Subject: Carrier robot for our goods-to-person system

Hello,

We sell shelving and picking systems to small and medium warehouses. We need a low robot that drives under a loaded shelf, lifts it and brings it to the picker. We expect to sell 2,000 a year.

It must lift 1000 kg with a stroke of 60 mm within 5 seconds, and do so 1.5 million times. The shelf's underside is 215 mm above the floor, and its legs stand at least 930 mm apart both ways. Leave 40 mm to the legs on each side. A full shelf can have its centre of mass 1.5 m up and 100 mm off the middle lengthwise. The shelf must keep its heading while the robot turns beneath it, inside a 1.25 m square cell.

Loaded, it should travel at 2 m/s and stop within 3 m when something stands in its way. It finds its way by codes on the floor and under the middle of each shelf. Floors are dry indoor concrete with dips of up to 8 mm. The field is fenced, but staff do enter, so ISO 3691-4 applies. A dead robot under a full shelf must be pushable with 300 N.

Our dock charges 51.1 V packs at 30 A, with its plug 114 mm above the floor. Workshop hoists are small, so please stay under 180 kg.

The robot should cost us no more than 9,000 euros to build. We are builders of handling equipment. We have no high-pressure casting machine, and skilled welding hours are scarce.

Regards,
Head of Product, Warehouse Systems

---

**What the shelf leaves me**

The shelf sets the envelope. I take 195 mm for the height, which leaves 20 mm under a shelf at 215. I take 830 mm for the width, which leaves 50 mm to each leg. The legs' inner corners lie at least 465 × √2 = 658 mm from the shelf's centre. A body 1095 mm long with round ends turns inside a radius of 548 mm, so it clears the legs by 110 mm and fits the 1.25 m cell.

The lift raises the shelf and about 40 kg of its own frame and plate, so it needs 10.2 kN. Braking at 0.9 m/s² from 2 m/s takes 2.2 m, plus 0.4 m for a delay of 0.2 s. The robot then stands after 2.6 m. Harder braking would shorten that, but the tall load forbids it. With the load 100 mm forward of the middle and the chassis's front support 280 mm forward, the load alone tips at about 9.81 × 180/1500 = 1.2 m/s².

**Keeping grip under one tonne**

Two driven wheels on the middle line let the robot turn on the spot. The simple layout has four unsprung casters and two sprung drive wheels. Stopping 1142 kg at 0.9 m/s² takes 1028 N, which at a friction of 0.4 needs 2.6 kN on the tyres. The empty robot weighs only 1.4 kN, so such springs would lift it off its casters.

Instead, a rocker on each side joins a drive wheel to a front caster. The pivot stands 280 mm ahead of the wheel and 140 mm behind the caster's swivel, so part of the payload always presses on the tyre. A 340 N spring behind each wheel adds to it. I estimate 2.75 kN on the two tyres loaded, or 1100 N of grip. With a centred load that is only 7% over the 1028 N, on an estimate. Stopping within 3 m needs less: 2²/(2 × 2.6) = 0.77 m/s², or 880 N. Moving the pivots back would add grip but cost tipping margin.

Each rocker swings 2.1° each way, which is 10 mm at the wheel. It is a small weldment of S355 plates on a turned hub, reamed after welding. It is the only welded assembly in the robot.

Each wheel has a 1000 W servo and a 14:1 right-angle gearbox. That gives 3.18 × 14 × 0.95 = 42 Nm, or 1050 N for both at a radius of 80 mm. Starting at 0.5 m/s² needs 571 N plus rolling drag. The wheel is a cast iron hub with a TPU tyre, keyed by grooves and dimples.

**Sixty millimetres of lift in a flat body**

A scissor is the usual flat lift. With 300 mm arms and 50 mm between its lowered pins it lies at 9.6°, and would need 10.2/tan 9.6° = 60 kN. Four screws at the corners would need little force each, but four nuts and their synchronising drive cost too much for a 9,000 euro robot.

I use one screw and bell cranks. Two hexagon shafts, 36 mm across flats, each carry two cranks with a 53.3 mm lifting arm and a 60 mm arm for the tie rod. Two tie rods make the shafts turn together through 74°. Four links push the lift frame up. The controller stays 2 mm off each stop, so stops 60 mm apart would leave only 56 of lift; they stand 64 mm apart. With a 50 mm arm the nut would have to travel 2 × 60 × 32/50 = 77 mm for that; with 53.3 mm it travels 72. The ball screw pushes two 60 mm levers on the front shaft. Lifting and pushing arms stand at right angles, so their ratio hardly changes over the stroke and the screw sees about 10.2 × 53.3/60 = 9.1 kN throughout. The levers' ends rise and fall by 12 mm, so the actuator hangs on trunnions.

The screw has a 10 mm lead and needs 9100 × 0.010/(2π × 0.9) = 16 Nm. Through a 10:1 reducer the motor gives 1.7 Nm of its 2.39. With a rating of 29 kN the screw lasts (29/9.1)³ = 32 million turns. At 7.2 turns a stroke, up and down, that is 2.2 million lifts.

Cranks, levers, links, tie rods and bearing blocks are cut from S355 plate, then bored or broached. That needs no dies and no welding. One 25 mm pin, hardened and ground, serves all sixteen joints, again for cost.

Two 25 mm posts guide the frame. Braking at 0.9 m/s² puts about 470 N on each, and the links, which lean by 5 mm in 58, add 440 N. At 81 mm above the seat, with the lift raised, that is 48 MPa. With the lift on its lower stop the posts end 3 mm under the plate's glass.

**A hole through the middle**

One camera looks down at the floor and one up at the shelf, both on the centre line. So the turntable must be hollow. A slewing ring with a 236 mm bore leaves room for the camera, the guide posts and a 164 mm window in the plate. The off-centre load (1.0 kNm) and braking (1.2 kNm) tilt it with 2.2 kNm; I order it for 5. Its 140 outer teeth run on a 20-tooth pinion behind a 16:1 reducer. The 400 W servo then gives 128 Nm, which starts a 1 m square load of 1000 kg at about 0.8 rad/s², before the ring's friction. Nothing electric turns with the plate, so there is no slip ring.

**Three aluminium castings and four covers**

In 8 mm steel the chassis floor alone would weigh about 42 kg; in aluminium it is 14. With the mass limit and the scarce welding, that settles a ribbed tray in A356. Without a high-pressure machine it is gravity die cast, as are the plate and the ring carrier. That asks for about 2° of draft on the chassis and stock on every fitted face. The chassis is clamped on milled feet, and its pads, post seats and dowel holes are cut in one set-up. Dowels go in pairs of one round and one diamond pin, so a small error in hole distance does no harm.

The covers are two shells and two end bands in flame-rated ABS. At 2,000 a year moulds pay. Brackets and trays are cut from sheet.

**Stopping for people**

A safety lidar looks 3 m ahead and 90° to each side through a slot in the front band. Each end has a stop button and a pressure-sensitive strip. All report to a bought safety controller, which ramps the drives down. For a button or strip it then applies the brakes and opens two contactors. A latching button releases only the wheel brakes, straight from the battery, so a dead robot can be pushed while the lift stays locked.

**Wiring, assembly and service**

Battery power runs along a rail on the left, signals along one on the right. Leads to moving drives hang in free loops. Each band is wired on the bench and has one plug for its lamps and buttons.

Posts, casters, rockers and the control board go into the chassis first. The lift linkage is built on a jig and lowered in whole, then come the computer and cameras, lift frame, ring, power electrics, wheels, bands, shells and plate. Three M10 threads under the centre disc take eye bolts for the hoist. Of all the plugs, the battery's goes in last, and it comes out before any work on the power studs.

**Check against the brief**

- 1000 kg: met for motor, screw and ring by the figures above; the whole structure still needs a proof load.
- 60 mm lift: met. The stops are 64 mm apart and the controller stays 2 mm off each, which leaves 60. The first 18 close the gap to the shelf, which then rises 42.
- Lift within 5 s: met by calculation, 4 s at 15 mm/s.
- 1.5 million lifts: the screw is good for 2.2 million, but its thrust bearing falls short. One 7204 of the pair takes the whole force, and with a rating of about 14 kN and 40° of contact it lasts (14/(0.57 × 9.1))³ = 20 million turns, or 1.4 million lifts. A larger pair has to be fitted. The plain bushes are to be tested, and the fatigue of pins, cranks and shafts worked out.
- Shelf: met, with 18 mm above the mat in its working low position and 50 mm to each leg.
- Tall, off-centre load: met against tipping when braking forwards. With the load 100 mm back, grip and braking in reverse are thin and to be tested. The safety controller holds reversing to a creep of 0.1 m/s, so longer runs go forwards. Even a dead stop from that speed can lift the load's centre by only 0.5 mm, and it would have to rise 8 mm to tip over the rear casters, whose wheels swing round to 260 mm behind the middle in reverse.
- Heading and 1.25 m cell: the turntable turns the plate back as the robot turns, but how closely the shelf keeps its heading is to be tested. The cell is met with the present rear strip, 1095 mm turning circle; to be checked again with the deeper one.
- 2 m/s: met by calculation, at 3340 rpm of the motor's 4000. Stop within 3 m: 2.6 m with a centred load, to be tested on a dusty floor and with the load 100 mm back.
- Codes: one camera for each; reading them on the move is to be tested.
- 8 mm dips: met, 10 mm at the wheel. On a twisted floor one corner of the chassis still goes light; what load that leaves on each tyre has to be worked out.
- Pushing with 300 N: about 250 N estimated, to be tested. With a flat battery the brakes release only with a charger at the port. I therefore mean to supply each field with a small battery pack with the dock's plug, carried along on the push, and with a current limit, since it also charges the flat battery. Whether the brakes let go while that battery pulls the voltage down is to be tested.
- Dock: met for height, voltage and current, with the port at 114 mm, a 51.1 V pack and a connector for 40 A. Whether the plug still goes home above a deeper rear strip is to be checked.
- 180 kg: specified at 142 kg. My rough sum of the pieces is nearer 160, so the first robot must be weighed.
- ISO 3691-4: missed, and to be tested once the strips below are there. Behind the robot only the strip senses, and the gap under the raised plate is open, so the fence matters. From its creep of 0.1 m/s the robot runs on 20 mm in the delay and 6 mm in braking at 0.9 m/s². With the load 100 mm back I estimate that the tyres hold only 0.5 m/s², so braking takes 10 mm, and a rear strip 11 mm deep can't give 30. A deeper one has to be worked out, with enough give after it trips, that still turns in the cell and lets the dock's plug go home. Pressure-sensitive strips let into the shells must stop the plate from coming down on a hand; their layout for every heading of the plate has to be worked out.
- 9,000 euros: not costed, so prices for castings and bought pieces must be gathered before release. The single lift screw, shared pins and plate-cut linkage serve it.
- 2,000 a year: to be tested. The dies and moulds suit it, but the chassis's 8 mm floor and the plate's 6 mm skin are near the limit of what fills.

I also accept that a wheel change means taking off plate and shells. Two points stay open. The wheel motors' leads bend tightly at their glands, so they need a wider bend or another outlet. The screws of bands and shells bear straight on ABS and are seated with only 0.5 Nm; they need metal sleeves unless a shaking test shows that they stay tight.

The model below still lacks the deeper rear strip, the strips in the shells, the larger thrust bearing, the wider bend or other outlet for the wheel motors' leads, and the pack for pushing, and I won't release it before all five are there.

design.py (build123d, millimetres) builds the pieces and their assembly, and ends with product, the parts list, where each made piece names the folder of its shop programs. Its other words: bodies: what moves as one, the first standing still; joins: how the copies of a body hold; joints: a tree, each at 0 in the pose drawn; stops: copies that meet at the end of a range; loops: pins that close a linkage; couples: gears, screws, belts and cables; rolls: how it runs on the floor; springs: their two ends; order: each copy with the way it comes from, and how far; show: about six seconds of the product at work; along: threaded on before the wire is fixed; carries: the load of its use; yearly: how many are made in a year; spec: the ratings, loads, sizes and flows of such a product; turn: leaves its place by turning; drives: what moves each axis; tools: tool points with their payload; harnesses: wires and cables with their ends, holds and runs, cut to length. Part 1 of 5:

FILE: design.py
"""Shelf-lifting warehouse robot, low body: 1095 x 830 x 195 mm, 1000 kg payload, 60 mm lift.

x to the right, y forward, z up; the origin is on the floor under the middle of the plate.
"""
from collections import namedtuple
from functools import cache
from math import acos, asin, atan2, cos, degrees, hypot, pi, radians, sin, sqrt, tan

from build123d import *


CUT, COMMON = Mode.SUBTRACT, Mode.INTERSECT
UP, DOWN, RIGHT, LEFT, FORE, AFT = (0, 0, 1), (0, 0, -1), (1, 0, 0), (-1, 0, 0), (0, 1, 0), (0, -1, 0)
SIDES = (-1, 1)
PITCH = {3: 0.5, 4: 0.7, 5: 0.8, 6: 1, 8: 1.25, 10: 1.5, 12: 1, 16: 1.5}  # M12 and M16 are fine threads
LEAD_IN, EDGE_BREAK = 0.5, 0.4
Drilling = namedtuple("Drilling", "kind d at along depth through sink")


def polar(radius, angle):
    return radius * cos(radians(angle)), radius * sin(radians(angle))


def bolt_circle(diameter, count, start=0):
    return [polar(diameter / 2, start + 360 * k / count) for k in range(count)]


def shifted(points, origin, angle=0):
    c, s = polar(1, angle)
    return [(origin[0] + x * c - y * s, origin[1] + x * s + y * c) for x, y in points]


def facing(point, axis, x_dir=None):
    return Location(Plane(point, x_dir=x_dir, z_dir=axis))


def level(points, z):
    return [Pos(x, y, z) for x, y in points]


def holes(kind, d, places, depth, through=False, sink=0):
    """Plain, tapped or reamed holes that enter at each place and run against its z axis."""
    return [Drilling(kind, d, tuple(p.position), tuple(-p.z_axis.direction), depth, through, sink) for p in places]


# ---------------------------------------------------------------- body and covers
HALF_L, HALF_W, END_R, END_Y, CORNER_R, CORNER_Y = 547.5, 415, 500, 37, 30, 314  # each end is an arc about a point END_Y off the middle
SIDE_TOE = 0.7  # the sides close in toward the ends, so that the bands leave their mould
BELLY_Z, FLOOR_Z, RIB_Z, PAD_Z, RIM_Z, LUG_Z = 16, 24, 42, 44, 50, 66
DRAFT, SHUT_OFF, RIM_WALL, RIB_W, UPSTAND, LUG_STOCK = 2, 3, 6, 8, 2, 3
SKIN_INSET, SKIN_LEAN, SKIN_TOP, BROW_R, WALL, SEAM = 1.5, 2.5, 180, 14, 3.5, 0.4
DISH = ((170, 164), (385, SKIN_TOP))  # the deck dips under the plate's ribs
DECK_OPENING = (370, 536)
LAP_L, LAP_DEPTH, LAP_PLAY = 6, 1.9, 0.2  # the rear shell's tongue lies in the front shell's rebate
SHELL_RIB_W, SHELL_RIB_Z, GUSSET_Z = (1, 2.2), 167, 115
LONG_RIBS, CROSS_RIBS = range(-280, 281, 80), (range(92, 493, 80), range(42, 433, 78))  # cross ribs of the rear and of the front shell
SHELL_WELLS = ([(211, 92), (236, 412)], [(198, 120), (283, 354)])  # each shell is screwed to four posts through wells in its deck
SHELL_POST, WELL_D, WELL_FLOOR = 110, (11, 15), 3
BAND_TOP, BAND_FOOT_Y, BAND_HEAD_Y = 160, 255, 303
LIP_W, LIP_T, LIP_H, FINGER_ANGLE = 480, 1.5, 5, 26  # a band's lip stands between the shell's brow and fingers of its ribs
BAND_RIB_W, BAND_RIB_H, BAND_RIB_X, CHEEK_FILLET = (1.4, 2), 7, (70, 120, 170), 2
BAND_GRIDS = (((70, 99, 128), 0, 28), ((70, 92), 5.5, 21))  # level ribs of the rear and of the front band: heights, first and last angle
EAR_REACH, EAR_W, EAR_T, EAR_L, EAR_H, EAR_POST = 75, 16, 2.2, 55, 18, 65  # an ear behind each corner of a band takes the blow on the stop button
SCREW_Z, BAND_SCREW_ANGLES = 58, (22.5, 18)  # the front band's screws stand between the casters
PORT_MOUTH, PORT_THROAT, PORT_DEPTH, PORT_Z = (84, 66), (60, 52), 22, 114
LIDAR_AT, SCAN_Z, SLOT_BACK_Y, SLOT_H, SLOT_DRAFT, SLOT_NOTCH_R = (0, 487), 124, 484, 32, 3, 38  # the lidar looks 90 degrees to each side through a slot in the front band
LIGHT_X, LIGHT_Z = (252, 382, 403), (55, 70, 136, 156)  # arm tips and both edges of the bar; edges of the two arms
LENS_ANGLE, LENS_PLAY, LENS_END_PLAY, LENS_FLANGE, LAMP_R, LAMP_Z = 42, 0.6, 1.2, 3, 474, 105
LAMP_SCREWS = [(-84, 42), (-84, -42), (82, 24), (82, -24)]
STOP_AT, BUTTONS_AT = (40, 110), [(37.5, 86), (35, 100)]  # degrees off the middle of the end, height
STOP_D, STOP_COLLAR, STOP_CAP, BUTTON_D = 22, (46, 7), (40, 10, 21), 12  # thread; collar across and high; mushroom across, its underside and its crown; thread of the small buttons
EDGE_Z, EDGE_H, EDGE_ANGLE, EDGE_LEAD_X = 33, 14, 53, -84

# ---------------------------------------------------------------- plate
TOP_Z, MAT_T = 195, 3
PLATE_Z = TOP_Z - MAT_T
PLATE_HALF_L, PLATE_HALF_W, PLATE_END_R, PLATE_CORNER, PLATE_EDGE, PLATE_SKIN, PLATE_BEVEL, PLATE_ROUND = 502, 393, 474, 90, 9, 6, 2, 3
GROOVE_W, GROOVE_DEPTH, GROOVE_START, TICK, EYE_NOTCH = 2, 0.8, 30, (84, 4), (9, 10)
DISC_D, EYE_D, COLLAR_Z, DISC_SCREWS = 354, 164, 168, bolt_circle(334, 6, GROOVE_START)
HUB_R, PLATE_RIBS, EYE_BOLTS = (140, 174), 36, bolt_circle(314, 3)  # three M10 threads under the disc take eye bolts to hoist the robot
RIB_STATIONS, END_RIB_W, SIDE_RIB_W, END_SECTOR, RIB_DEPTHS = (166, 380, 502), (16, 34, 10), (9, 16, 9), 40, ((185, 25), (400, PLATE_EDGE))

# ---------------------------------------------------------------- running gear
WHEEL_D, WHEEL_W, TYRE_T, TRACK = 160, 50, 8, 680
AXLE_Z = WHEEL_D / 2
WHEEL_RATIO, MOTOR_TILT, MOTOR_X, MOTOR_FACE = 14, 8, 246, 62
# The chassis stands on the rocker pivots, 280 ahead of the plate's centre, and on the rear casters, 295 behind it.
# 1000 kg at a height of 1.2 m would tip it at 2.5 m/s2 of braking, and at 1.3 if they stand 100 mm forward and 1.5 m high; loaded, it brakes at 0.9.
PIVOT_Y, PIVOT_Z, PIVOT_D, PIVOT_BUSH_D, BUSH_FLANGE, ROCKER_RANGE = 280, 90, 20, 23, 1.5, (-2.1, 2.1)
# A spring behind each wheel presses it down with 340 N: the two tyres carry 1.15 kN empty and 2.75 kN loaded.
ROCKER_SPRING = {"wire": 3.2, "outer": 21, "active_coils": 14, "free_length": 100, "fitted_length": 75}
SPRING_AT, SPRING_BOLT, SPRING_CAP_T, SPRING_LUG_T, SPRING_LUG_R, SPRING_LUG_L, SPRING_SEAT = (297, -84), (10, 100), 3, 8, 13, 21, (21.5, 2)
SPRING_TOP = PAD_Z + SPRING_BOLT[1] - SPRING_CAP_T
SPRING_FOOT = SPRING_TOP - ROCKER_SPRING["fitted_length"]
SPRING_LUG_Z = SPRING_FOOT + SPRING_SEAT[1] - SPRING_LUG_T
ROCKER_X, PLATE_T, CHEEK_X, CHEEK_T, TUBE_X, TUBE_D = 295, 15, 244, 20, (228, 316), (40, 44)
STOP_FLAT, STOP_REACH = 12, (56, -180)  # the cheek's and the plate's stop, ahead of the pivot
PEDESTAL_FACES, PEDESTAL_L, PEDESTAL_Z = (208, TUBE_X[0] - BUSH_FLANGE - 0.2, TUBE_X[1] + BUSH_FLANGE + 0.2, 338), 48, (60, 112)
Caster = namedtuple("Caster", "x y d width trail height plate well")
FRONT_CASTER, REAR_CASTER = Caster(184, 420, 65, 68, 20, 85, 84, 134), Caster(294, -295, 80, 74, 35, 100, 96, 172)
CASTER_PAD_T, BRIDGE_T, BRIDGE_TONGUE, PILLAR_SPAN = 15, 10, EAR_REACH + 8, 97
BRIDGE_BOLTS = [(x * PILLAR_SPAN, y) for x in SIDES for y in (-13, 13)]
BRIDGE_TIES = [(0, -12), (0, 18), (0, 44)]
GEARBOX_BOLTS, WHEEL_BOLTS, PIN_FLANGE_BOLTS = bolt_circle(108, 6, 30), bolt_circle(50, 6), bolt_circle(33, 2)
BARREL_D, WHEEL_PILOT_D, WEB = 90, 63, (-17, -15, -6)  # the wheel's web: inner face, flange seat, outer face
WHEEL_PULL = 12  # drawn out this far, a wheel is clear of its gearbox and drops through the chassis

# ---------------------------------------------------------------- lift
STROKE, LIFT_ARM, PUSH_ARM, LINK_L = 64, 160 / 3, 60, 58  # the stroke is from stop to stop; 60 of it are used
CRANK_SWING = degrees(asin(STROKE / 2 / LIFT_ARM))
SHAFT_Y, SHAFT_Z, HEX_AF, HUB_D = (195, -265), 116, 36, 56
CRANK_X, CRANK_T, BLOCK_X, BLOCK_T, SIDE_PLAY = 142, 20, 184, 20, 0.25
# Links, tie rods, levers and trunnion blocks are faced to their thickness, so that the head of a tightened pin leaves them free.
PIN_D, PIN_L, PIN_HEAD, PIN_THREAD, LINK_BUSH_D = 25, PLATE_T + 2 * SIDE_PLAY, (32, 4), (16, 19), 28
TIP, TOE = polar(LIFT_ARM, -CRANK_SWING), polar(PUSH_ARM, -90 - CRANK_SWING)
LINK_LEAN = 5
FRAME_PIN_Y = [y + TIP[0] + LINK_LEAN for y in SHAFT_Y]
FRAME_PIN_Z = SHAFT_Z + TIP[1] + sqrt(LINK_L ** 2 - LINK_LEAN ** 2)
SCREW_X, SCREW_AXIS_Z, TRUNNION_Y, NUT_Y = -80, SHAFT_Z + TOE[1], 40, SHAFT_Y[0] + TOE[0]
SCREW_LEAD, LIFT_RATIO, YOKE_W, NUT_BLOCK_W, NUT_BLOCK_T = 10, 10, 72, 80, 25
NUT_TAIL_L, NUT_FLANGE_T, NUT_PILOT_L, NUT_TRAVEL = 86, 10, 4, -2 * TOE[0]
HOUSING_L, HOUSING_NOSE, SEAT_DEPTH, REDUCER_L = 73, 17, 41, 80
HOUSING_Y = TRUNNION_Y + HOUSING_NOSE - HOUSING_L
NUT_SEAT = NUT_Y - NUT_BLOCK_T / 2 - HOUSING_Y  # from the housing's back to the nut block, lift down
NUT_BOLTS, REDUCER_BOLTS = bolt_circle(51, 4, 45), bolt_circle(70, 4, 45)  # ball nut flange to DIN 69051
DOWEL_D, DOWEL_DEPTH, DIAMOND_D, DIAMOND_H, DIAMOND_LAND = 6, 13, 5, 9, 1  # each pair of dowels is a round pin and a diamond pin, which forgives an error in their distance
BLOCK_FOOT, BLOCK_BOLT, BLOCK_DOWEL = (68, 14), 46, 60
TRUNNION_FOOT, TRUNNION_BOLT, TRUNNION_DOWEL = (50, 12), 31, 43
POSTS, POST_D, POST_BOSS_D, POST_SEAT_Z, GUIDE_Z = [(0, 96), (0, -96)], 25, 48, (32, 65), (66, 98)
POST_TOP = GUIDE_Z[1] + STROKE
BEAM_Z, BEAM_BOLT_Y, BEAM_DOWEL_Y, BEAM_LAND, SADDLE_Y, BEAM_TIE = (84, 122), 92, 64, (52, 104), 112, (-70, 103)
BEAM_BACK, ARCH_R, ARCH_SLOPES, SADDLE_R = (166, 172), HUB_D / 2 + 2, (60, 50), 15  # the beam's back rises with the plate's ribs, and its arch is centred on the front shaft

# ---------------------------------------------------------------- turntable
MODULE, RING_TEETH, PINION_TEETH, TURN_RATIO, BACKLASH = 2.5, 140, 20, 16, 0.15
RING_Z, RING_H, RING_STEP, RING_BORE, RACE_D = 136, 28, 4, 236, 292
DECK_Z, SPOT_Z, CARRIER_RIB_Y, CARRIER_RIB_Z = (127, 133), 130, 84, 114
INNER_BOLTS, OUTER_BOLTS = bolt_circle(262, 8, 22.5), bolt_circle(318, 12, 15)
PINION_BEARING, TURN_HEADING, TURN_MOTOR_Z, TURN_MOTOR_FACE = -78, 78, 76, 42
PINION_AT = polar(MODULE * (RING_TEETH + PINION_TEETH) / 2, PINION_BEARING)
PINION_Z, PINION_W, PINION_BORE = 139, 21, 16
TURN_BOLTS = shifted(REDUCER_BOLTS, PINION_AT, TURN_HEADING)
HOME_AT, TARGET_Z = (100, 0), 174

# ---------------------------------------------------------------- electrics
SHEET_T, TRAY_T, RAIL_T, BOARD_T, SHORT_POST, LONG_POST, TRAY_POST = 3, 5, 2, 1.6, 10, 45, 75
TRAY_Z, SHELF_Z = PAD_Z + TRAY_T, PAD_Z + TRAY_POST + TRAY_T  # tops of the power tray, and of the control tray over the right front caster
BATTERY_AT, BATTERY_SIZE, BATTERY_EAR_T = (0, 356), (240, 176, 120), 4
BATTERY_EARS, BATTERY_FORKS = [[(x, y) for x in (-108, 108)] for y in (96, -96)]
DRIVE_AT, DRIVE_SIZE = (292, -148), (130, 84, 36)
DRIVE_EARS = [(-72, 0), (72, 0)]
POWER_TRAY_SCREWS = [(x, y) for x in (-128, 128) for y in (-325, -442)]
CONTROL_TRAY_SCREWS = [(132, 308), (233, 332), (130, 470)]
POWER_BOARD_AT, POWER_BOARD = (42, -385), (156, 130)
POWER_BOARD_HOLES = [(x, y) for x in (-73, 0, 73) for y in (-60, 60)]
BLADE_FUSES = [(-52, 18), (60, 18), (-30, 18), (0, 18), (64, -26), (-37, -56)]  # each holder has a locating peg
BOARD_STUDS, BOARD_STUD_H = {"motor supply": (-20, -10), "return": (-20, -26), "charge return": (14, -55), "standing supply": (-58, -55), "precharge": (-70, -40)}, 3  # M5, with their nuts
CONTROL_BOARD_AT, CONTROL_BOARD = (349, 160), (70, 116)
CONTROL_BOARD_HOLES = [(x, y) for x in (-30, 30) for y in (-53, 53)]
COMPUTER_AT, COMPUTER_SIZE, COMPUTER_EARS = (176, 372), (100, 100, 38), [(30, -57), (30, 57)]
CONVERTER_AT, CONVERTER_SIZE, CONVERTER_EARS = (160, -396), (58, 76, 34), [(0, -44), (0, 44)]
SAFETY_SIZE, SAFETY_EARS = (58, 84, 36), [(x, y) for x in (-20, 20) for y in (-48, 48)]  # it stands over the converter
CHOPPER_AT, CHOPPER_SIZE, CHOPPER_EARS = (122, -474), (64, 36, 45), [(-39, 0), (39, 0)]
CONTACTORS_AT, CONTACTOR_EARS, STUD_HALF, STUD_H = [(-128, -395), (-72, -395)], [(0, -28), (0, 28)], 12, 50
BUSBAR_PITCH, BUSBAR_T, FUSE_PITCH, FUSE_T = 32, 2, 30, 0.8
FUSE_AT, DIODE_AT, FUSE_EARS = (-328, 325), (-172, -410), [(0, -32), (0, 32)]
LIDAR_SIZE, LIDAR_HEAD, LIDAR_EARS = (80, 80, 54), (70, 95), [(-48, 0), (48, 0)]
SPEAKER_AT, SPEAKER_EARS = (318, 331), [(-30, 0), (30, 0)]
GUARD_AT, GUARD_SIZE, GUARD_FEET = (341, 85), (56, 106), [(11, -14), (11, 14)]
PORT_Y, PORT_BOLTS, PORT_FEET = -480, (-18, 18), [(16, -31), (16, 31)]
CAMERA_W, CAMERA_H, CAMERA_Z, CAMERA_BOLTS, CAMERA_FEET = 44, 30, (66, 132), (-14, 14), [(16, -11), (16, 11)]
RING_LIGHT_HOLES, RING_LIGHT_POST = [(-17, -17), (17, 17)], 6
SWITCH_FEET, SWITCH_REACH = [(13, -14), (13, 14)], PIN_HEAD[0] / 2 - 4 - TOE[0]  # each lift switch sees the rim of the nut pin's head 4 mm before the stop
RAIL_X, RAIL_LEG_Y, RAIL_TOP, RAIL_TIES, TRIM_T = 387, 190, 138, (-192, -64, 64, 192), 1.5
RAIL_FEET = [(11, s * RAIL_LEG_Y) for s in SIDES]
TIE_H, TIE_SCREW = 9, (-10, 0)
CHASSIS_TIES = [((152, 270), 0), ((106, 195), 90), ((72, 66), 90), ((38, 106), 90), ((-56, -466), 0)]
TRAY_TIES = [((-10, -312), 0), ((82, -312), 180)]
SHELF_TIES = [((212, 294), 0), ((233, 400), 90), ((172, 452), 0)]
PEDESTAL_TIE = ((323, 272), 135)

# ---------------------------------------------------------------- places that several pieces share
REAR_ARC = Pos(0, -END_Y)
EDGE_LEAD_Y = -END_Y - sqrt(END_R ** 2 - EDGE_LEAD_X ** 2)
END_TURNS = (Rot(Z=0), Rot(Z=180))  # rear, front
BRIDGES = [Pos(s * REAR_CASTER.x, REAR_CASTER.y, REAR_CASTER.height) * Rot(Z=LENS_ANGLE * s) for s in SIDES]
REAR_EARS = [Pos((bridge * Pos(0, -EAR_REACH, BRIDGE_T)).position) for bridge in BRIDGES]
BAND_EARS = (REAR_EARS, [Pos(p.position.X, p.position.Y, PAD_Z + EAR_POST) for p in REAR_EARS])  # they lie on the caster bridges at the rear, and on posts in front
WELL_SEATS = [level([(s * x, -y) for x, y in wells for s in SIDES], PAD_Z + SHELL_POST) for wells in SHELL_WELLS]
GUARDS = [Pos(sx * GUARD_AT[0], sy * GUARD_AT[1], PAD_Z) * Rot(Z=90 * sy) for sx in SIDES for sy in SIDES]
FUSE_HOLDER = Pos(*FUSE_AT, PAD_Z) * Rot(Z=90)
RAILS = [Pos(s * RAIL_X, 0, PAD_Z) * Rot(Z=90 - 90 * s) for s in SIDES]
DRIVES = [Pos(s * DRIVE_AT[0], DRIVE_AT[1], PAD_Z) for s in SIDES]
CAMERA_BRACKET, SWITCH_BRACKET = Pos(CAMERA_W / 2, 0, PAD_Z), Pos(0, SHAFT_Y[0], PAD_Z)
PORT_BRACKET = Pos(0, PORT_Y, PAD_Z) * Rot(Z=90)
BLOCK_SEATS = [(s * (BLOCK_X + BLOCK_T / 2), y) for y in SHAFT_Y for s in SIDES]
SPRING_SEATS = [(s * SPRING_AT[0], SPRING_AT[1]) for s in SIDES]
TRUNNION_SEATS = [(SCREW_X + s * (YOKE_W + PIN_L) / 2, TRUNNION_Y) for s in SIDES]


def in_line(seats, reach):
    return [(x, y + s * reach) for x, y in seats for s in SIDES]


def on(places, points, z=0):
    return [place * Pos(x, y, z) for place in places for x, y in points]


def tie_places(ties, z):
    return [Pos(*at, z) * Rot(Z=angle) for at, angle in ties]


def caster_bolts(caster):
    return [(x * (caster.plate / 2 - 10), y * (caster.plate / 2 - 10)) for x in SIDES for y in SIDES]


def skin_inset(z):
    return SKIN_INSET + (z - RIM_Z) * tan(radians(SKIN_LEAN))


def on_end(angle, z):
    """A place on the rear band's outside, its z axis pointing out."""
    return REAR_ARC * Rot(Z=angle) * Pos(0, skin_inset(z) - END_R, z) * Rot(X=90 - SKIN_LEAN)


def at_both_ends(places):
    """The places of the rear and of the front cover, in the robot."""
    return [turn * place for turn, own in zip(END_TURNS, places) for place in own]


BAND_SCREWS = [[on_end(s * angle, SCREW_Z) for s in SIDES] for angle in BAND_SCREW_ANGLES]
LUGS = [place * Pos(Z=-WALL) for place in at_both_ends(BAND_SCREWS)]
LENSES = [REAR_ARC * Rot(Z=s * LENS_ANGLE) * Pos(0, -LAMP_R, LAMP_Z) * Rot(X=90) for s in SIDES]
LENS_PLANE = Plane(LENSES[1])


# ---------------------------------------------------------------- features
def boss(d, z0, z1, at=((0, 0),), mode=Mode.ADD, plane=Plane.XY):
    with Locations(*[plane.location * Pos(x, y, (z0 + z1) / 2) for x, y in at]):
        Cylinder(d / 2, abs(z1 - z0), mode=mode)


def block(w, l, z0, z1, at=((0, 0),), mode=Mode.ADD, plane=Plane.XY):
    with Locations(*[plane.location * Pos(x, y, (z0 + z1) / 2) for x, y in at]):
        Box(w, l, abs(z1 - z0), mode=mode)


def outline(corners, plane=Plane.XY):
    """A polygon; a third number rounds that corner."""
    with BuildSketch() as shape:
        with BuildLine():
            Polyline(*[c[:2] for c in corners], close=True)
        make_face()
        for x, y, radius in [c for c in corners if len(c) == 3]:
            fillet(shape.vertices().sort_by_distance((x, y, 0))[0], radius)
    face = shape.face()
    return plane * (face if face.normal_at().Z > 0 else -face)


def rounded(w, l, radius, place=Location()):
    with BuildSketch() as shape:
        RectangleRounded(w, l, radius)
    return place * shape.face()


def hexagon(across_flats, z=0):
    with BuildSketch() as shape:
        RegularPolygon(across_flats / 2, 6, major_radius=False)
    return Pos(Z=z) * shape.face()


def turned(profile, mode=Mode.ADD):
    revolve(outline(profile, Plane.XZ), Axis.Z, mode=mode)


def seat(d, mouth, floor, at=((0, 0),)):
    """A bored seat with its lead-in."""
    way = 1 if floor > mouth else -1
    with BuildPart() as cutter:
        turned([(0, mouth), (d / 2 + LEAD_IN, mouth), (d / 2, mouth + way * LEAD_IN), (d / 2, floor), (0, floor)])
    add([Pos(x, y) * cutter.part for x, y in at], mode=CUT)


def drill_depth(hole):
    """How deep the drill's full diameter goes under a blind thread or a blind reamed hole."""
    return hole.depth + {"tap": 2.5 * PITCH.get(hole.d, 0), "ream": 0.5, "plain": 0}[hole.kind]


def drill_size(hole):
    return round(hole.d - {"tap": PITCH.get(hole.d, 0) - 0.01, "ream": 0.2 if hole.d <= 13 else 0.5, "plain": 0}[hole.kind], 1)


@cache
def hole_shape(hole):
    r, core, over = hole.d / 2, drill_size(hole) / 2, 0.3
    mouth = [(hole.sink / 2, over), (hole.sink / 2, 0), (r, r - hole.sink / 2)] if hole.sink else [(r, over)]
    step = [(core, -hole.depth), (core, -drill_depth(hole))] if hole.kind != "plain" else []
    end = [(r, -hole.depth - over), (0, -hole.depth - over)] if hole.through else [(r, -hole.depth), *step, (0, -drill_depth(hole) - 0.6 * core)]
    with BuildPart() as cutter:
        turned([(0, over), *mouth, *end])
    return cutter.part


def drilled(table):
    add([facing(h.at, -Vector(h.along)) * hole_shape(h._replace(at=None, along=None)) for h in table], mode=CUT)


def gear_outline(teeth):
    """Involute teeth of 20 degrees, one on the x axis."""
    pitch_r = MODULE * teeth / 2
    base_r, root_r, tip_r = pitch_r * cos(radians(20)), pitch_r - 1.25 * MODULE, pitch_r + MODULE

    def half_angle(r):
        roll = acos(min(base_r / r, 1))
        return degrees((pi * MODULE / 2 - BACKLASH) / (2 * pitch_r) + tan(radians(20)) - radians(20) - tan(roll) + roll)

    flank = (max(base_r, root_r), pitch_r, tip_r)
    with BuildLine() as tooth:
        for s in SIDES:
            ThreePointArc(*[polar(r, s * half_angle(r)) for r in flank])
            if base_r > root_r:
                Line(*[polar(r, s * half_angle(r)) for r in (root_r, base_r)])
        Line(*[polar(tip_r, s * half_angle(tip_r)) for s in SIDES])
        Line(polar(root_r, half_angle(root_r)), polar(root_r, 360 / teeth - half_angle(root_r)))
    return Face(Wire([edge.rotate(Axis.Z, 360 * k / teeth) for k in range(teeth) for edge in tooth.edges()]))


# ================================================================ covers
def plan(inset, z, angle=SIDE_TOE):
    """The body from above: two round ends and two flat sides, which leave the corners at that angle."""
    half, toe = HALF_W - inset + CORNER_Y * (tan(radians(angle)) - tan(radians(SIDE_TOE))), 600 * tan(radians(angle))
    with BuildSketch() as shape:
        SlotCenterToCenter(2 * END_Y, 2 * (END_R - inset), rotation=90)
        Polygon((half, 0), (half - toe, 600), (toe - half, 600), (-half, 0), (toe - half, -600), (half - toe, -600), align=None, mode=COMMON)
        fillet([v for v in shape.vertices() if abs(v.Y) > 1], CORNER_R - inset)
    return Pos(Z=z) * shape.face()


@cache
def skin(depth):
    """All that lies more than depth inside the covers' outer face."""
    start = RIM_Z - 30
    with BuildPart() as body:
        extrude(plan(skin_inset(start) + depth, start), SKIN_TOP - depth - start, taper=SKIN_LEAN)
        block(1000, 600, 0, 200, [(0, 300 - SEAM)], CUT)
        fillet([e for e in body.edges().group_by(Axis.Z)[-1] if e.center().Y < -1], BROW_R - depth)
    return body.part


def end_radius(depth, z):
    """A point that far under the outer face of a round end: its radius, and its height."""
    return END_R - skin_inset(z) - depth, z


def round_the_end(corners, first, last):
    """A section of radii and heights, swept between these angles off the middle of the rear end."""
    with BuildPart() as swept:
        revolve(REAR_ARC * Rot(Z=first - 90) * outline(corners, Plane.XZ), REAR_ARC.z_axis, last - first)
    return swept.part


def band_zone(gap):
    """The part of the rear end that the band takes."""
    slope = (BAND_HEAD_Y - BAND_FOOT_Y) / (BAND_TOP - RIM_Z)
    corners = [(-600, 0), (gap - BAND_FOOT_Y + slope * RIM_Z, 0), (gap - BAND_HEAD_Y, BAND_TOP + gap, 12), (-600, BAND_TOP + gap)]
    with BuildPart() as zone:
        extrude(outline(corners, Plane.YZ), 500, both=True)
    return zone.part


@cache
def shell_form(depth, past=0):
    """It may run on past the seam."""
    (r0, z0), (r1, z1) = DISH
    with BuildPart() as form:
        add(skin(depth))
        if past:
            extrude(form.faces().sort_by(Axis.Y)[-1], past)
        turned([(0, z0 - depth), (r0, z0 - depth), (2 * r1 - r0, 2 * z1 - z0 - depth), (0, 2 * z1 - z0 - depth)], CUT)
    return form.part


def deck_opening():
    with BuildPart() as opening:
        extrude(rounded(*DECK_OPENING, 24, Pos(Z=150)), 40, taper=-SHUT_OFF)
    return opening.part


def shell_ribs(end):
    """A grid under the deck; it runs down the sides as gussets, and behind the band's lip as fingers."""
    tip, root = [w / 2 for w in SHELL_RIB_W]
    blade = [(-tip, GUSSET_Z), (tip, GUSSET_Z), (root, SKIN_TOP), (-root, SKIN_TOP)]
    gusset = [(HALF_W - 7, GUSSET_Z), (HALF_W - 17, SHELL_RIB_Z - 7), (HALF_W - 35, SHELL_RIB_Z)]
    grip, low = WALL + LIP_T + SEAM, BAND_TOP + 1
    finger = [end_radius(grip - 0.3, SHELL_RIB_Z + 1), end_radius(grip, low + 1.5), end_radius(grip + 1, low), end_radius(grip + 5, low), end_radius(grip + 14, SHELL_RIB_Z + 1)]
    with BuildPart() as headroom:
        extrude(outline(gusset + [(-x, z) for x, z in gusset[::-1]], Plane.XZ), HALF_L)
        add(round_the_end(finger, -FINGER_ANGLE, FINGER_ANGLE), mode=CUT)
    with BuildPart() as ribs:
        extrude([Pos(x, -LAP_L - 2) * outline(blade, Plane.XZ) for x in LONG_RIBS], HALF_L)
        extrude([Pos(Y=-y) * outline(blade, Plane.YZ) for y in CROSS_RIBS[end]], HALF_W, both=True)
        add(headroom.part, mode=CUT)
        add(shell_form(WALL / 2), mode=COMMON)
    return ribs.part


def screw_well(d, floor):
    with BuildPart() as well:
        turned([(0, floor), (d / 2, floor, 0.5), (d / 2 + 0.5, floor + 28), (0, floor + 28)])
    return well.part


def shell_moulding(end, *tongue):
    """It hangs on its four wells, and its skirt stands just over the chassis's ledge."""
    with BuildPart() as wells:
        add([place * screw_well(WELL_D[1], 0) for place in WELL_SEATS[end]])
        add(shell_form(WALL / 2), mode=COMMON)
    with BuildPart() as shell:
        add([shell_form(0), *tongue])
        add([shell_form(WALL, 2 * LAP_L), band_zone(SEAM)], mode=CUT)
        add([shell_ribs(end), wells.part])
        add([deck_opening(), *[place * screw_well(WELL_D[0], WELL_FLOOR) for place in WELL_SEATS[end]]], mode=CUT)
        for place in WELL_SEATS[end]:
            boss(6.5, 0, WELL_FLOOR, mode=CUT, plane=Plane(place))
        block(1000, 1200, 0, RIM_Z + SEAM, mode=CUT)
    return shell.part


def make_shell():
    return shell_moulding(0, shell_form(LAP_DEPTH, LAP_L))


def make_front_shell():
    with BuildPart() as rebate:
        add(shell_form(LAP_DEPTH - LAP_PLAY))
        block(1000, 2 * (LAP_L + SEAM), 0, SKIN_TOP, mode=COMMON)
    with BuildPart() as shell:
        add(shell_moulding(1))
        add(rebate.part, mode=CUT)
    return shell.part


def light_corners():
    """The C of the right rear light as seen from behind: x, z, and which way the C lies from that corner."""
    (tip, inner, outer), (z0, z1, z2, z3) = LIGHT_X, LIGHT_Z
    upright = [(tip, z0, 1, 1), (outer, z0, -1, 1), (outer, z3, -1, -1), (tip, z3, 1, -1), (tip, z2, 1, 1), (inner, z2, 1, 1), (inner, z1, 1, -1), (tip, z1, 1, -1)]
    return [(x + skin_inset(z0) - skin_inset(z), z, sx, sz) for x, z, sx, sz in upright]


def light_windows():
    """Both windows, drafted along the band's draw."""
    stretch, sections = 1 / cos(radians(LENS_ANGLE)), []
    for reach, grow in ((END_R - 45, -0.55), (END_R + 25, 0.55)):
        corners = [((x - sx * grow) * stretch, z - sz * grow, abs(r + grow)) for (x, z, sx, sz), r in zip(light_corners(), (2, 9, 9, 10, 2, -5, -5, 4))]
        sections.append(outline(corners, Plane(REAR_ARC * Pos(Y=-reach * stretch) * Rot(Z=LENS_ANGLE) * Rot(X=90))))
    with BuildPart() as windows:
        loft(sections, ruled=True)
        mirror(about=Plane.YZ)
    return windows.part


def port_recess(wall=0):
    """The funnel in the middle of the rear band, run on past the outer face."""
    face_y = skin_inset(PORT_Z) - END_R - END_Y
    outer = [2 * m - t + 2 * wall for m, t in zip(PORT_MOUTH, PORT_THROAT)]
    inner = [t + 2 * wall for t in PORT_THROAT]
    with BuildPart() as funnel:
        loft([rounded(*size, 5 + wall, Pos(0, face_y + s * PORT_DEPTH, PORT_Z) * Rot(X=90)) for size, s in ((outer, -1), (inner, 1))], ruled=True)
    return funnel.part


def scanning_slot(wall=0):
    """It runs straight across the front band, behind the lidar's axis."""
    back, front = SLOT_BACK_Y - wall, HALF_L
    near, far = [SLOT_H / 2 + wall + (y - SLOT_BACK_Y) * tan(radians(SLOT_DRAFT)) for y in (back, front)]
    with BuildPart() as slot:
        extrude(outline([(-front, SCAN_Z - far), (-back, SCAN_Z - near, 1.5 + wall), (-back, SCAN_Z + near, 1.5 + wall), (-front, SCAN_Z + far)], Plane.YZ), LIGHT_X[0], both=True)
    return slot.part


def lidar_notch():
    """Opens the slot's floor and back, so that the band slides on round the lidar's head."""
    with BuildPart() as notch:
        shape = round_hull((0, -LIDAR_AT[1], SLOT_NOTCH_R), (0, 40 - LIDAR_AT[1], SLOT_NOTCH_R + 2))
        extrude(Pos(Z=SCAN_Z + SLOT_H) * shape, 2 * SLOT_H, dir=DOWN)
        lintel = Pos(0, -SLOT_BACK_Y, SCAN_Z + SLOT_H / 2 - 0.5) * Rot(X=SLOT_DRAFT)
        block(200, 200, 0, SLOT_H, mode=CUT, plane=Plane(lintel))
    return notch.part


STOP_HOLE = holes("plain", STOP_D + 0.5, [on_end(*STOP_AT)], WALL, True)  # IEC 60947-5-1 hole
BUTTON_HOLES = holes("plain", BUTTON_D + 0.5, [on_end(*at) for at in BUTTONS_AT], WALL, True)


def band_ribs(heights, first, last):
    """A grid behind each half of a band, between these angles; it stands along the draw."""
    (tip, root), low, high = [w / 2 for w in BAND_RIB_W], heights[0], heights[-1]
    with BuildPart() as ribs:
        for x in BAND_RIB_X:
            wall_y = -END_Y - sqrt(end_radius(WALL, low)[0] ** 2 - x ** 2)
            extrude(Pos(x, wall_y, low) * outline([(-root, -2), (root, -2), (tip, 2 * BAND_RIB_H), (-tip, 2 * BAND_RIB_H)]), high - low)
        add(round_the_end([end_radius(*c) for c in ((WALL - 1, low), (WALL - 1, high), (WALL + BAND_RIB_H - 1, high), (WALL + BAND_RIB_H - 1, low))], first, last), mode=COMMON)
        for z in heights:
            add(round_the_end([end_radius(*c) for c in ((WALL - 1, z - root), (WALL - 1, z + root), (WALL + BAND_RIB_H, z + tip), (WALL + BAND_RIB_H, z - tip))], 0, last))
        if first:
            x = END_R * sin(radians(first))
            extrude(outline([(0, -HALF_L), (x, -HALF_L), (x + 8, -END_R), (0, -END_R)]), BAND_TOP, mode=CUT)
        mirror(about=Plane.YZ)
    return ribs.part


def band_ear():
    """A channel along the draw. Its slot is open toward the robot's middle, so that a push on the band bears on the screw."""
    half = EAR_W / 2
    with BuildPart() as trough:
        extrude(outline([(1.4 - half, half), (half - 1.4, half), (half - 2, -EAR_L), (2 - half, -EAR_L)]), EAR_H)
        extrude(outline([(half, EAR_T), (-half, EAR_T), (-EAR_L, EAR_T + 0.5), (-EAR_L, EAR_H), (half, EAR_H)], Plane.YZ), EAR_W, both=True, mode=COMMON)
    with BuildPart() as ear:
        extrude(outline([(-half, half), (half, half), (half + 0.6, -EAR_L), (-half - 0.6, -EAR_L)]), EAR_H, both=True)
        side = [(half, 0.8), (half - 3, 0), (-5, 0), (-EAR_L, -0.5), (-EAR_L, EAR_H), (half, EAR_T + 1)]
        extrude(outline(side, Plane.YZ), EAR_W, both=True, mode=COMMON)
        add(trough.part, mode=CUT)
        extrude(round_hull((0, 0, 2.8), (0, EAR_W, 3.6)), EAR_H, both=True, mode=CUT)
    return ear.part


def band_outside(end):
    """A band before it is hollowed, with its windows; its screw holes stand along the draw."""
    drafted_edges = outline([(400, RIM_Z - 1), (520, RIM_Z + 1.8), (520, BAND_TOP - 1.1), (400, BAND_TOP + 1.7)], Plane.XZ)
    slots = [rounded(6.6, 5.6, 2.7, facing((place * Pos(Z=-WALL / 2)).position + Vector(0, 4), AFT, RIGHT)) for place in BAND_SCREWS[end]]
    with BuildPart() as band:
        add(skin(0))
        add(band_zone(0), mode=COMMON)
        revolve(REAR_ARC * drafted_edges, REAR_ARC.z_axis, mode=COMMON)
        block(14, WALL, RIM_Z + SEAM, RIM_Z + 2.5, [(0, SKIN_INSET + 0.4 + WALL / 2 - END_R - END_Y)])  # takes the gate
        add(light_windows(), mode=CUT)
        extrude(slots, 8, taper=-1, mode=CUT)
    return band.part


def band_inside():
    """Its sides open toward a band's tips, so that the mould's halves shut on each other at a slant."""
    start = RIM_Z - 30
    with BuildPart() as room:
        extrude(plan(skin_inset(start) + WALL, start, SHUT_OFF), TOP_Z, taper=SKIN_LEAN)
    return room.part


def band_hollow(recess):
    with BuildPart() as hollow:
        add(band_inside())
        add(recess(WALL), mode=CUT)
        fillet(hollow.edges(Select.NEW), CHEEK_FILLET)
    return hollow.part


def band_fittings(end):
    """Lip, ribs and ears."""
    with BuildPart() as lip:
        block(LIP_W, 200, BAND_TOP - 3, BAND_TOP + LIP_H, [(0, -END_R)])
        add(band_inside(), mode=COMMON)
        add(skin(WALL + LIP_T), mode=CUT)
    with BuildPart() as ears:
        add([place * band_ear() for place in BAND_EARS[end]])
        add(skin(WALL / 2), mode=COMMON)
    return [lip.part, band_ribs(*BAND_GRIDS[end]), ears.part]


def band_moulding(end, recess, *openings):
    with BuildPart() as band:
        add(band_outside(end))
        add(band_hollow(recess), mode=CUT)
        add(band_fittings(end))
        add([recess(), *openings], mode=CUT)
    return band.part


def make_rear_band():
    with BuildPart() as band:
        add(band_moulding(0, port_recess))
        drilled(STOP_HOLE + BUTTON_HOLES)
    return band.part


def make_front_band():
    with BuildPart() as band:
        add(band_moulding(1, scanning_slot, lidar_notch()))
        drilled(STOP_HOLE)
    return band.part


def lens_outline(grow, height):
    """The C across the lens's own draw, fitting the band's window when grow is 0."""
    corners = []
    for (x, z, sx, sz), r in zip(light_corners(), (3, 14, 14, 12, 3, -3, -3, 5)):
        radius = END_R - skin_inset(z) - (WALL if sx > 0 else 0)
        along = radius * sin(asin(x / radius) - radians(LENS_ANGLE))
        corners.append((along + sx * (LENS_END_PLAY - grow), z - LAMP_Z + sz * (LENS_PLAY - grow), max(abs(r + grow), 0.8)))
    return outline(corners, LENS_PLANE.offset(height))


def lens_layer(grow, outer, taper=0.25):
    with BuildPart() as layer:
        loft([lens_outline(grow + taper, 0), lens_outline(grow - taper, 40)], ruled=True)
        add(skin(outer), mode=COMMON)
    return layer.part


def lens_bosses():
    with BuildPart() as bosses:
        with Locations(*on([LENS_PLANE.location], LAMP_SCREWS)):
            Cone(2.9, 3.4, 30, align=(Align.CENTER, Align.CENTER, Align.MIN))
            Cone(1.25, 1.15, 9.5, align=(Align.CENTER, Align.CENTER, Align.MIN), mode=CUT)
        add(skin(1), mode=COMMON)
    return bosses.part


LENS_FACE, LENS_SKIN, LENS_SEAT, LENS_BACK = -0.4, 1.8, WALL + 0.1, WALL + 2.1  # depths under the band's outer face


@cache
def make_right_lens():
    """Its screw bosses end at z = 0, and it shines along +z."""
    own = LENS_PLANE.location.inverse()
    with BuildPart() as lens:
        add([own * lens_layer(0, LENS_FACE), own * lens_layer(LENS_FLANGE, LENS_SEAT, taper=0)])
        add(own * skin(LENS_BACK), mode=CUT)
        add(own * lens_layer(-2, LENS_SKIN), mode=CUT)
        add(own * lens_bosses())
    return lens.part


def make_left_lens():
    with BuildPart() as lens:
        mirror(make_right_lens(), Plane.YZ)
    return lens.part


# ================================================================ plate
def plate_plan(inset=0):
    with BuildSketch() as shape:
        SlotOverall(2 * (PLATE_HALF_L - inset), 2 * (PLATE_END_R - inset), rotation=90)
        Rectangle(2 * (PLATE_HALF_W - inset), 3 * PLATE_HALF_L, mode=COMMON)
        fillet(shape.vertices(), PLATE_CORNER - inset)
    return shape.face()


HUB_Z = RING_Z + RING_H
PLATE_HOLES = (holes("plain", 9, level(OUTER_BOLTS, PLATE_Z), PLATE_Z - HUB_Z, True) + holes("tap", 4, level(DISC_SCREWS, PLATE_Z), 11)
               + holes("tap", 6, [facing((*HOME_AT, TARGET_Z), DOWN)], 12) + holes("tap", 10, level(EYE_BOLTS, PLATE_Z), 18))
COUNTERBORE = (15, 9)


def plate_rib(widths):
    """Widest where the deck below leaves it least depth."""
    half = [(r, w / 2) for r, w in zip(RIB_STATIONS, widths)]
    with BuildPart() as rib:
        loft([Pos(Z=z) * outline([(r, y - slim) for r, y in half] + [(r, slim - y) for r, y in half[::-1]]) for z, slim in ((HUB_Z, 1), (PLATE_Z - PLATE_SKIN + 1, 0))], ruled=True)
    return rib.part


def plate_casting(stock=0, lean=0):
    """Skin, rim, hub, collar and radial ribs, all drafted from the top face; stock and lean are added where the face and its round edge are milled."""
    top, shoulder, under, edge = PLATE_Z + stock, PLATE_Z - PLATE_ROUND, PLATE_Z - PLATE_SKIN, PLATE_Z - PLATE_EDGE
    with BuildPart() as ribs:
        end_rib, side_rib = plate_rib(END_RIB_W), plate_rib(SIDE_RIB_W)
        angles = [360 * (k + 0.5) / PLATE_RIBS for k in range(PLATE_RIBS)]
        add([Rot(Z=angle) * (end_rib if abs(angle % 180 - 90) < END_SECTOR else side_rib) for angle in angles])
        slope = [(r, PLATE_Z - depth) for r, depth in RIB_DEPTHS]
        turned([(150, PLATE_Z), (150, slope[0][1]), *slope, (600, edge), (600, PLATE_Z)], COMMON)
        extrude(plate_plan(4), TOP_Z, mode=COMMON)
    with BuildPart() as plate:
        loft([Pos(Z=edge) * plate_plan(PLATE_BEVEL), Pos(Z=edge + PLATE_BEVEL) * plate_plan(0.14), Pos(Z=shoulder) * plate_plan()], ruled=True)
        extrude(Pos(Z=shoulder) * plate_plan(), top - shoulder, taper=-lean)
        loft([Pos(Z=edge) * plate_plan(9), Pos(Z=under) * plate_plan(12)], ruled=True, mode=CUT)
        turned([(HUB_R[0] - 4, under), (HUB_R[0] - 1, under - 3), (HUB_R[0], HUB_Z), (HUB_R[1], HUB_Z), (HUB_R[1] + 1, under - 3), (HUB_R[1] + 4, under)])
        turned([(0, under), (0, COLLAR_Z), (EYE_D / 2 + 7, COLLAR_Z), (EYE_D / 2 + 8, under)])
        with Locations((*HOME_AT, (under + TARGET_Z) / 2)):
            Cone(7, 8, under - TARGET_Z)
        turned([(0, top), (EYE_D / 2 - 2.5, top), (EYE_D / 2 - 1.5, COLLAR_Z), (0, COLLAR_Z)], CUT)
        add(ribs.part)
    return plate.part


def make_plate():
    pilot = RACE_D / 2 - 0.05  # enters the toothed ring
    with BuildPart() as plate:
        add(plate_casting())
        fillet(plate.faces().sort_by(Axis.Z)[-1].outer_wire().edges(), PLATE_ROUND)
        turned([(HUB_R[0], HUB_Z), (HUB_R[0], HUB_Z - 2), (pilot - LEAD_IN, HUB_Z - 2), (pilot, HUB_Z - 2 + LEAD_IN), (pilot, HUB_Z)])
        seat(EYE_D, PLATE_Z, COLLAR_Z)
        boss(COUNTERBORE[0], PLATE_Z - COUNTERBORE[1], PLATE_Z, OUTER_BOLTS, CUT)
        drilled(PLATE_HOLES)
    return plate.part


MAT_INSET, MAT_HOLE = PLATE_ROUND, DISC_D + 1
TICKS = [(polar(reach - 8 - TICK[0] / 2, angle), angle) for reach, angle in ((PLATE_HALF_W, 0), (PLATE_HALF_L, 90), (PLATE_HALF_W, 180), (PLATE_HALF_L, 270))]


def make_mat():
    with BuildPart() as mat:
        with BuildSketch():
            add(plate_plan(MAT_INSET))
            Circle(MAT_HOLE / 2, mode=CUT)
            with Locations(*[Pos(*at) * Rot(Z=angle) for at, angle in TICKS]):
                SlotOverall(*TICK, mode=CUT)
        extrude(amount=MAT_T)
    return mat.part


DISC_HOLES = holes("plain", 4.5, level(DISC_SCREWS, MAT_T), MAT_T, True, sink=9)


def make_centre_disc():
    flank = [(GROOVE_W / 2, MAT_T - GROOVE_DEPTH), (GROOVE_W / 2, MAT_T - EDGE_BREAK), (GROOVE_W / 2 + EDGE_BREAK, MAT_T)]
    groove = outline(flank + [(-y, z) for y, z in flank[::-1]], Plane.YZ)
    with BuildPart() as disc:
        boss(DISC_D, 0, MAT_T)
        boss(EYE_D, 0, MAT_T, mode=CUT)
        with BuildSketch(), PolarLocations(EYE_D / 2, len(DISC_SCREWS), GROOVE_START):
            SlotOverall(2 * EYE_NOTCH[0], EYE_NOTCH[1])
        extrude(amount=MAT_T, mode=CUT)
        chamfer(disc.edges().group_by(Axis.Z)[-1], EDGE_BREAK)
        extrude([place * groove for place in PolarLocations(EYE_D / 4, len(DISC_SCREWS), GROOVE_START)], DISC_D / 2, mode=CUT)
        drilled(DISC_HOLES)
    return disc.part


EYE_GLASS, FLOOR_GLASS = (EYE_D + 14, 3), (48, 86, 2)


def make_eye_glass():
    with BuildPart() as glass:
        boss(EYE_GLASS[0], -EYE_GLASS[1], 0)
    return glass.part


def make_floor_glass():
    with BuildPart() as glass:
        extrude(rounded(*FLOOR_GLASS[:2], 12), FLOOR_GLASS[2])
    return glass.part

# ================================================================ chassis
# ribs of the right half: from, to, width
RIBS = [((36, -540), (36, -325), RIB_W), ((LIDAR_EARS[1][0], PIVOT_Y), (LIDAR_EARS[1][0], 540), RIB_W), ((0, 96), (0, PIVOT_Y), 16), ((128, -530), (128, -325), RIB_W), ((108, 260), (108, 365), RIB_W),
        ((33, -325), (33, 96), 9), ((131, -325), (131, 96), 10), ((196, -210), (196, -148), 16), ((196, 96), (196, 360), 24),
        ((194, -510), (194, 96), 12), ((402, -92), (402, 96), 24), ((322, 96), (322, 440), RIB_W),
        ((0, -442), (194, -442), RIB_W), ((0, -325), (230, -325), 12), ((0, -356), (230, -356), 12), ((131, -210), (420, -210), RIB_W), ((194, -148), (420, -148), RIB_W),
        ((131, -120), (194, -120), RIB_W), ((194, -92), (420, -92), RIB_W), ((0, -96), (33, -96), 20), ((0, 96), (420, 96), 16),
        ((0, PIVOT_Y), (420, PIVOT_Y), 20), ((0, 365), (150, 365), RIB_W), ((0, 450), (140, 450), RIB_W), ((151, 476), (151, 530), 24),
        ((CHEEK_X + CHEEK_T / 2, PIVOT_Y), (CHEEK_X + CHEEK_T / 2, PIVOT_Y + STOP_REACH[0]), 16),
        ((322, 327), (420, 327), RIB_W), ((322, 352), (420, 352), RIB_W), ((108, 308), (196, 308), RIB_W), ((36, -470), (128, -470), RIB_W),  # these tie bosses in, and feed them
        *[((RAIL_X + 6, y), (420, y), 14) for _, y in RAIL_FEET]]
GIRDER = (10, 286, 58)  # between the bearing blocks of each side: width, length, top
WELLS, WELL_STOCK = [((s * caster.x, caster.y), caster.well) for caster in (FRONT_CASTER, REAR_CASTER) for s in SIDES], 2
# The openings under each gearbox and each wheel: middle, width, length. The wheel's is longer than its tyre.
WHEEL_SLOTS, CAMERA_WINDOW = [(304, 52, 104), (347, 74, 166)], (40, 76, 12)
POST_CORE = (21, 2)  # the cast hole of a post's seat: across its mouth, stock on its floor
# The casting is screwed down on milled feet while its pads and bores are cut; the screw holes then drain it.
DATUM_FEET, DATUM_D, DATUM_Z = [(s * x, y) for s in SIDES for x, y in ((72, 410), (362, 240), (150, 150), (72, -40), (250, -120), (160, -380))], 36, BELLY_Z - 1
CLAMP_SPOTS = [(s * x, y) for s in SIDES for x, y in ((265, 230), (162, -245))]  # hold it while the feet are milled
DATUM_HOLES = holes("plain", 6.6, level(DATUM_FEET + CLAMP_SPOTS, FLOOR_Z), FLOOR_Z - DATUM_Z, True)


def spots(places):
    return [(p.position.X, p.position.Y) for p in places]


# tapped bosses by thread size
SHELL_POSTS, EAR_POSTS = spots(at_both_ends(WELL_SEATS)), spots(at_both_ends(BAND_EARS)[2:])
CONTROL_POSTS = shifted(CONTROL_BOARD_HOLES, CONTROL_BOARD_AT)
FLOOR_UNIT_SCREWS = [*shifted(SPEAKER_EARS, SPEAKER_AT), *spots(on([FUSE_HOLDER], FUSE_EARS)), *shifted(CHOPPER_EARS, CHOPPER_AT)]
BOSSES = {8: SPRING_SEATS, 6: shifted(BATTERY_EARS + BATTERY_FORKS, BATTERY_AT),
          5: [*POWER_TRAY_SCREWS, *CONTROL_TRAY_SCREWS, *shifted(LIDAR_EARS, LIDAR_AT), *spots(on(DRIVES, DRIVE_EARS) + on(RAILS, RAIL_FEET) + on(GUARDS, GUARD_FEET)), *SHELL_POSTS, *EAR_POSTS,
              *spots(on([PORT_BRACKET], PORT_FEET) + on([CAMERA_BRACKET], CAMERA_FEET) + on([SWITCH_BRACKET], SWITCH_FEET))],
          4: [*FLOOR_UNIT_SCREWS, *spots(on(tie_places(CHASSIS_TIES, 0), [TIE_SCREW]))], 3: CONTROL_POSTS}
# machined pads: middle, width, length
PADS = ([(at, BLOCK_T, 2 * BLOCK_FOOT[0]) for at in BLOCK_SEATS] + [(at, 17, 2 * TRUNNION_FOOT[0]) for at in TRUNNION_SEATS]
        + [((s * x, PIVOT_Y + reach), 17, 18) for s in SIDES for x, reach in zip((CHEEK_X + CHEEK_T / 2, ROCKER_X + PLATE_T / 2), STOP_REACH)])
ROUND_PADS = [(at, d + 7) for d, points in BOSSES.items() for at in points]
PILLARS = on(BRIDGES, [(s * PILLAR_SPAN, 0) for s in SIDES])
PILLAR_TOP = (17, 44)
# The two pedestals of each rocker as cast: middle, width. All but the innermost face are milled.
PEDESTALS = [((s * (x0 + x1) / 2, PIVOT_Y), x1 - x0) for s in SIDES for x0, x1 in ((PEDESTAL_FACES[0], PEDESTAL_FACES[1] + 2), (PEDESTAL_FACES[2] - 2, PEDESTAL_FACES[3] + 2))]
PEDESTAL_LEAD_IN, GATE_NOTCH = 1.5, 20
# Milled wherever a moving part comes within 4 mm of the casting: middle, width, length, floor.
# They clear the heads of the tie rods' pins, the lift actuator, and the wheel motors.
RELIEF_R = 10
RELIEFS = ([((s * (BLOCK_X - 9.5), y), 22, 80, 35) for y in SHAFT_Y for s in SIDES] + [((s * MOTOR_X, 96), 76, 40, RIB_Z - 2) for s in SIDES]
           + [((SCREW_X, -150), 88, 200, 26), ((SCREW_X, TRUNNION_Y - 15), YOKE_W, 100, 28), ((SCREW_X, 96), 44, 40, 37)])
ROCKER_PINS = [facing((s * PEDESTAL_FACES[3], PIVOT_Y, PIVOT_Z), (s, 0, 0), FORE) for s in SIDES]
ROCKER_PIN_L = PEDESTAL_FACES[3] - PEDESTAL_FACES[0]
DOWEL_SEATS = in_line(BLOCK_SEATS, BLOCK_DOWEL) + in_line(TRUNNION_SEATS, TRUNNION_DOWEL)
DOWEL_HOLES = holes("ream", DOWEL_D, level(DOWEL_SEATS, PAD_Z), DOWEL_DEPTH, sink=7)
CHASSIS_HOLES = (
    holes("tap", 10, level(in_line(BLOCK_SEATS, BLOCK_BOLT), PAD_Z), 18.5) + holes("tap", 8, level(in_line(TRUNNION_SEATS, TRUNNION_BOLT), PAD_Z), 20)
    + [hole for d, points in BOSSES.items() for hole in holes("tap", d, level(points, PAD_Z), 2 * d + 3)]
    + holes("tap", 8, on(BRIDGES, BRIDGE_BOLTS), 18) + holes("tap", 4, on(tie_places([PEDESTAL_TIE], PEDESTAL_Z[1]), [TIE_SCREW]), 6))
CHASSIS_SIDE_HOLES = (
    holes("tap", 5, LUGS, 11.5, True) + holes("plain", 6.6, [facing((*at, BELLY_Z), DOWN) for at in POSTS], POST_SEAT_Z[0] - BELLY_Z, True, 13.5)
    + holes("ream", PIVOT_D, ROCKER_PINS, ROCKER_PIN_L + 1, True, PIVOT_D + 1) + holes("tap", 5, on(ROCKER_PINS, PIN_FLANGE_BOLTS), 13)
    + holes("plain", 6, [turn * facing((EDGE_LEAD_X, EDGE_LEAD_Y - 1, EDGE_Z), AFT) for turn in END_TURNS], 12, True))


def stump(w, l, radius, place, top, lean=DRAFT):
    """A drafted block on the chassis floor, w by l at its top."""
    height = top - BELLY_Z - 1
    grow = height * tan(radians(lean))
    foot = Pos(Z=BELLY_Z + 1 - place.position.Z) * place
    with BuildPart() as lump:
        extrude(rounded(w + 2 * grow, l + 2 * grow, radius + grow, foot), height)
        draft(lump.faces().sort_by(Axis.Z)[1:-1], Plane(foot), lean)
    return lump.part


@cache
def round_stump(d, top):
    grow = (top - FLOOR_Z) * tan(radians(DRAFT))
    with BuildPart() as lump:
        turned([(0, FLOOR_Z - 1), (d / 2 + grow + 3, FLOOR_Z - 1), (d / 2 + grow, FLOOR_Z + 2), (d / 2, top), (0, top)])
    return lump.part


def chassis_pockets():
    with BuildSketch() as bays:
        add(plan((RIM_Z - BELLY_Z) * tan(radians(DRAFT)) + RIM_WALL + 1, 0))
        Rectangle(600, 1200, align=(Align.MAX, Align.CENTER), mode=CUT)
        for (x0, y0), (x1, y1), width in RIBS:
            with Locations(((x0 + x1) / 2, (y0 + y1) / 2)):
                Rectangle(x1 - x0 or width, y1 - y0 or width, mode=CUT)
        for at, d in WELLS:
            with Locations(at):
                Circle(d / 2 + RIB_W, mode=CUT)
        mirror(about=Plane.YZ)
    return [Pos(Z=RIB_Z) * Rot(Y=180) * Face(wire.offset_2d(6)) for face in bays.faces() if face.area > 700 for wire in shrunk(face, 6)]


def shrunk(face, amount):
    with BuildSketch() as core:
        add(face)
        for edge in face.edges():
            add(Face(Wire([edge]).offset_2d(amount)), mode=CUT)
    return [f.outer_wire() for f in core.faces() if f.area > 60]
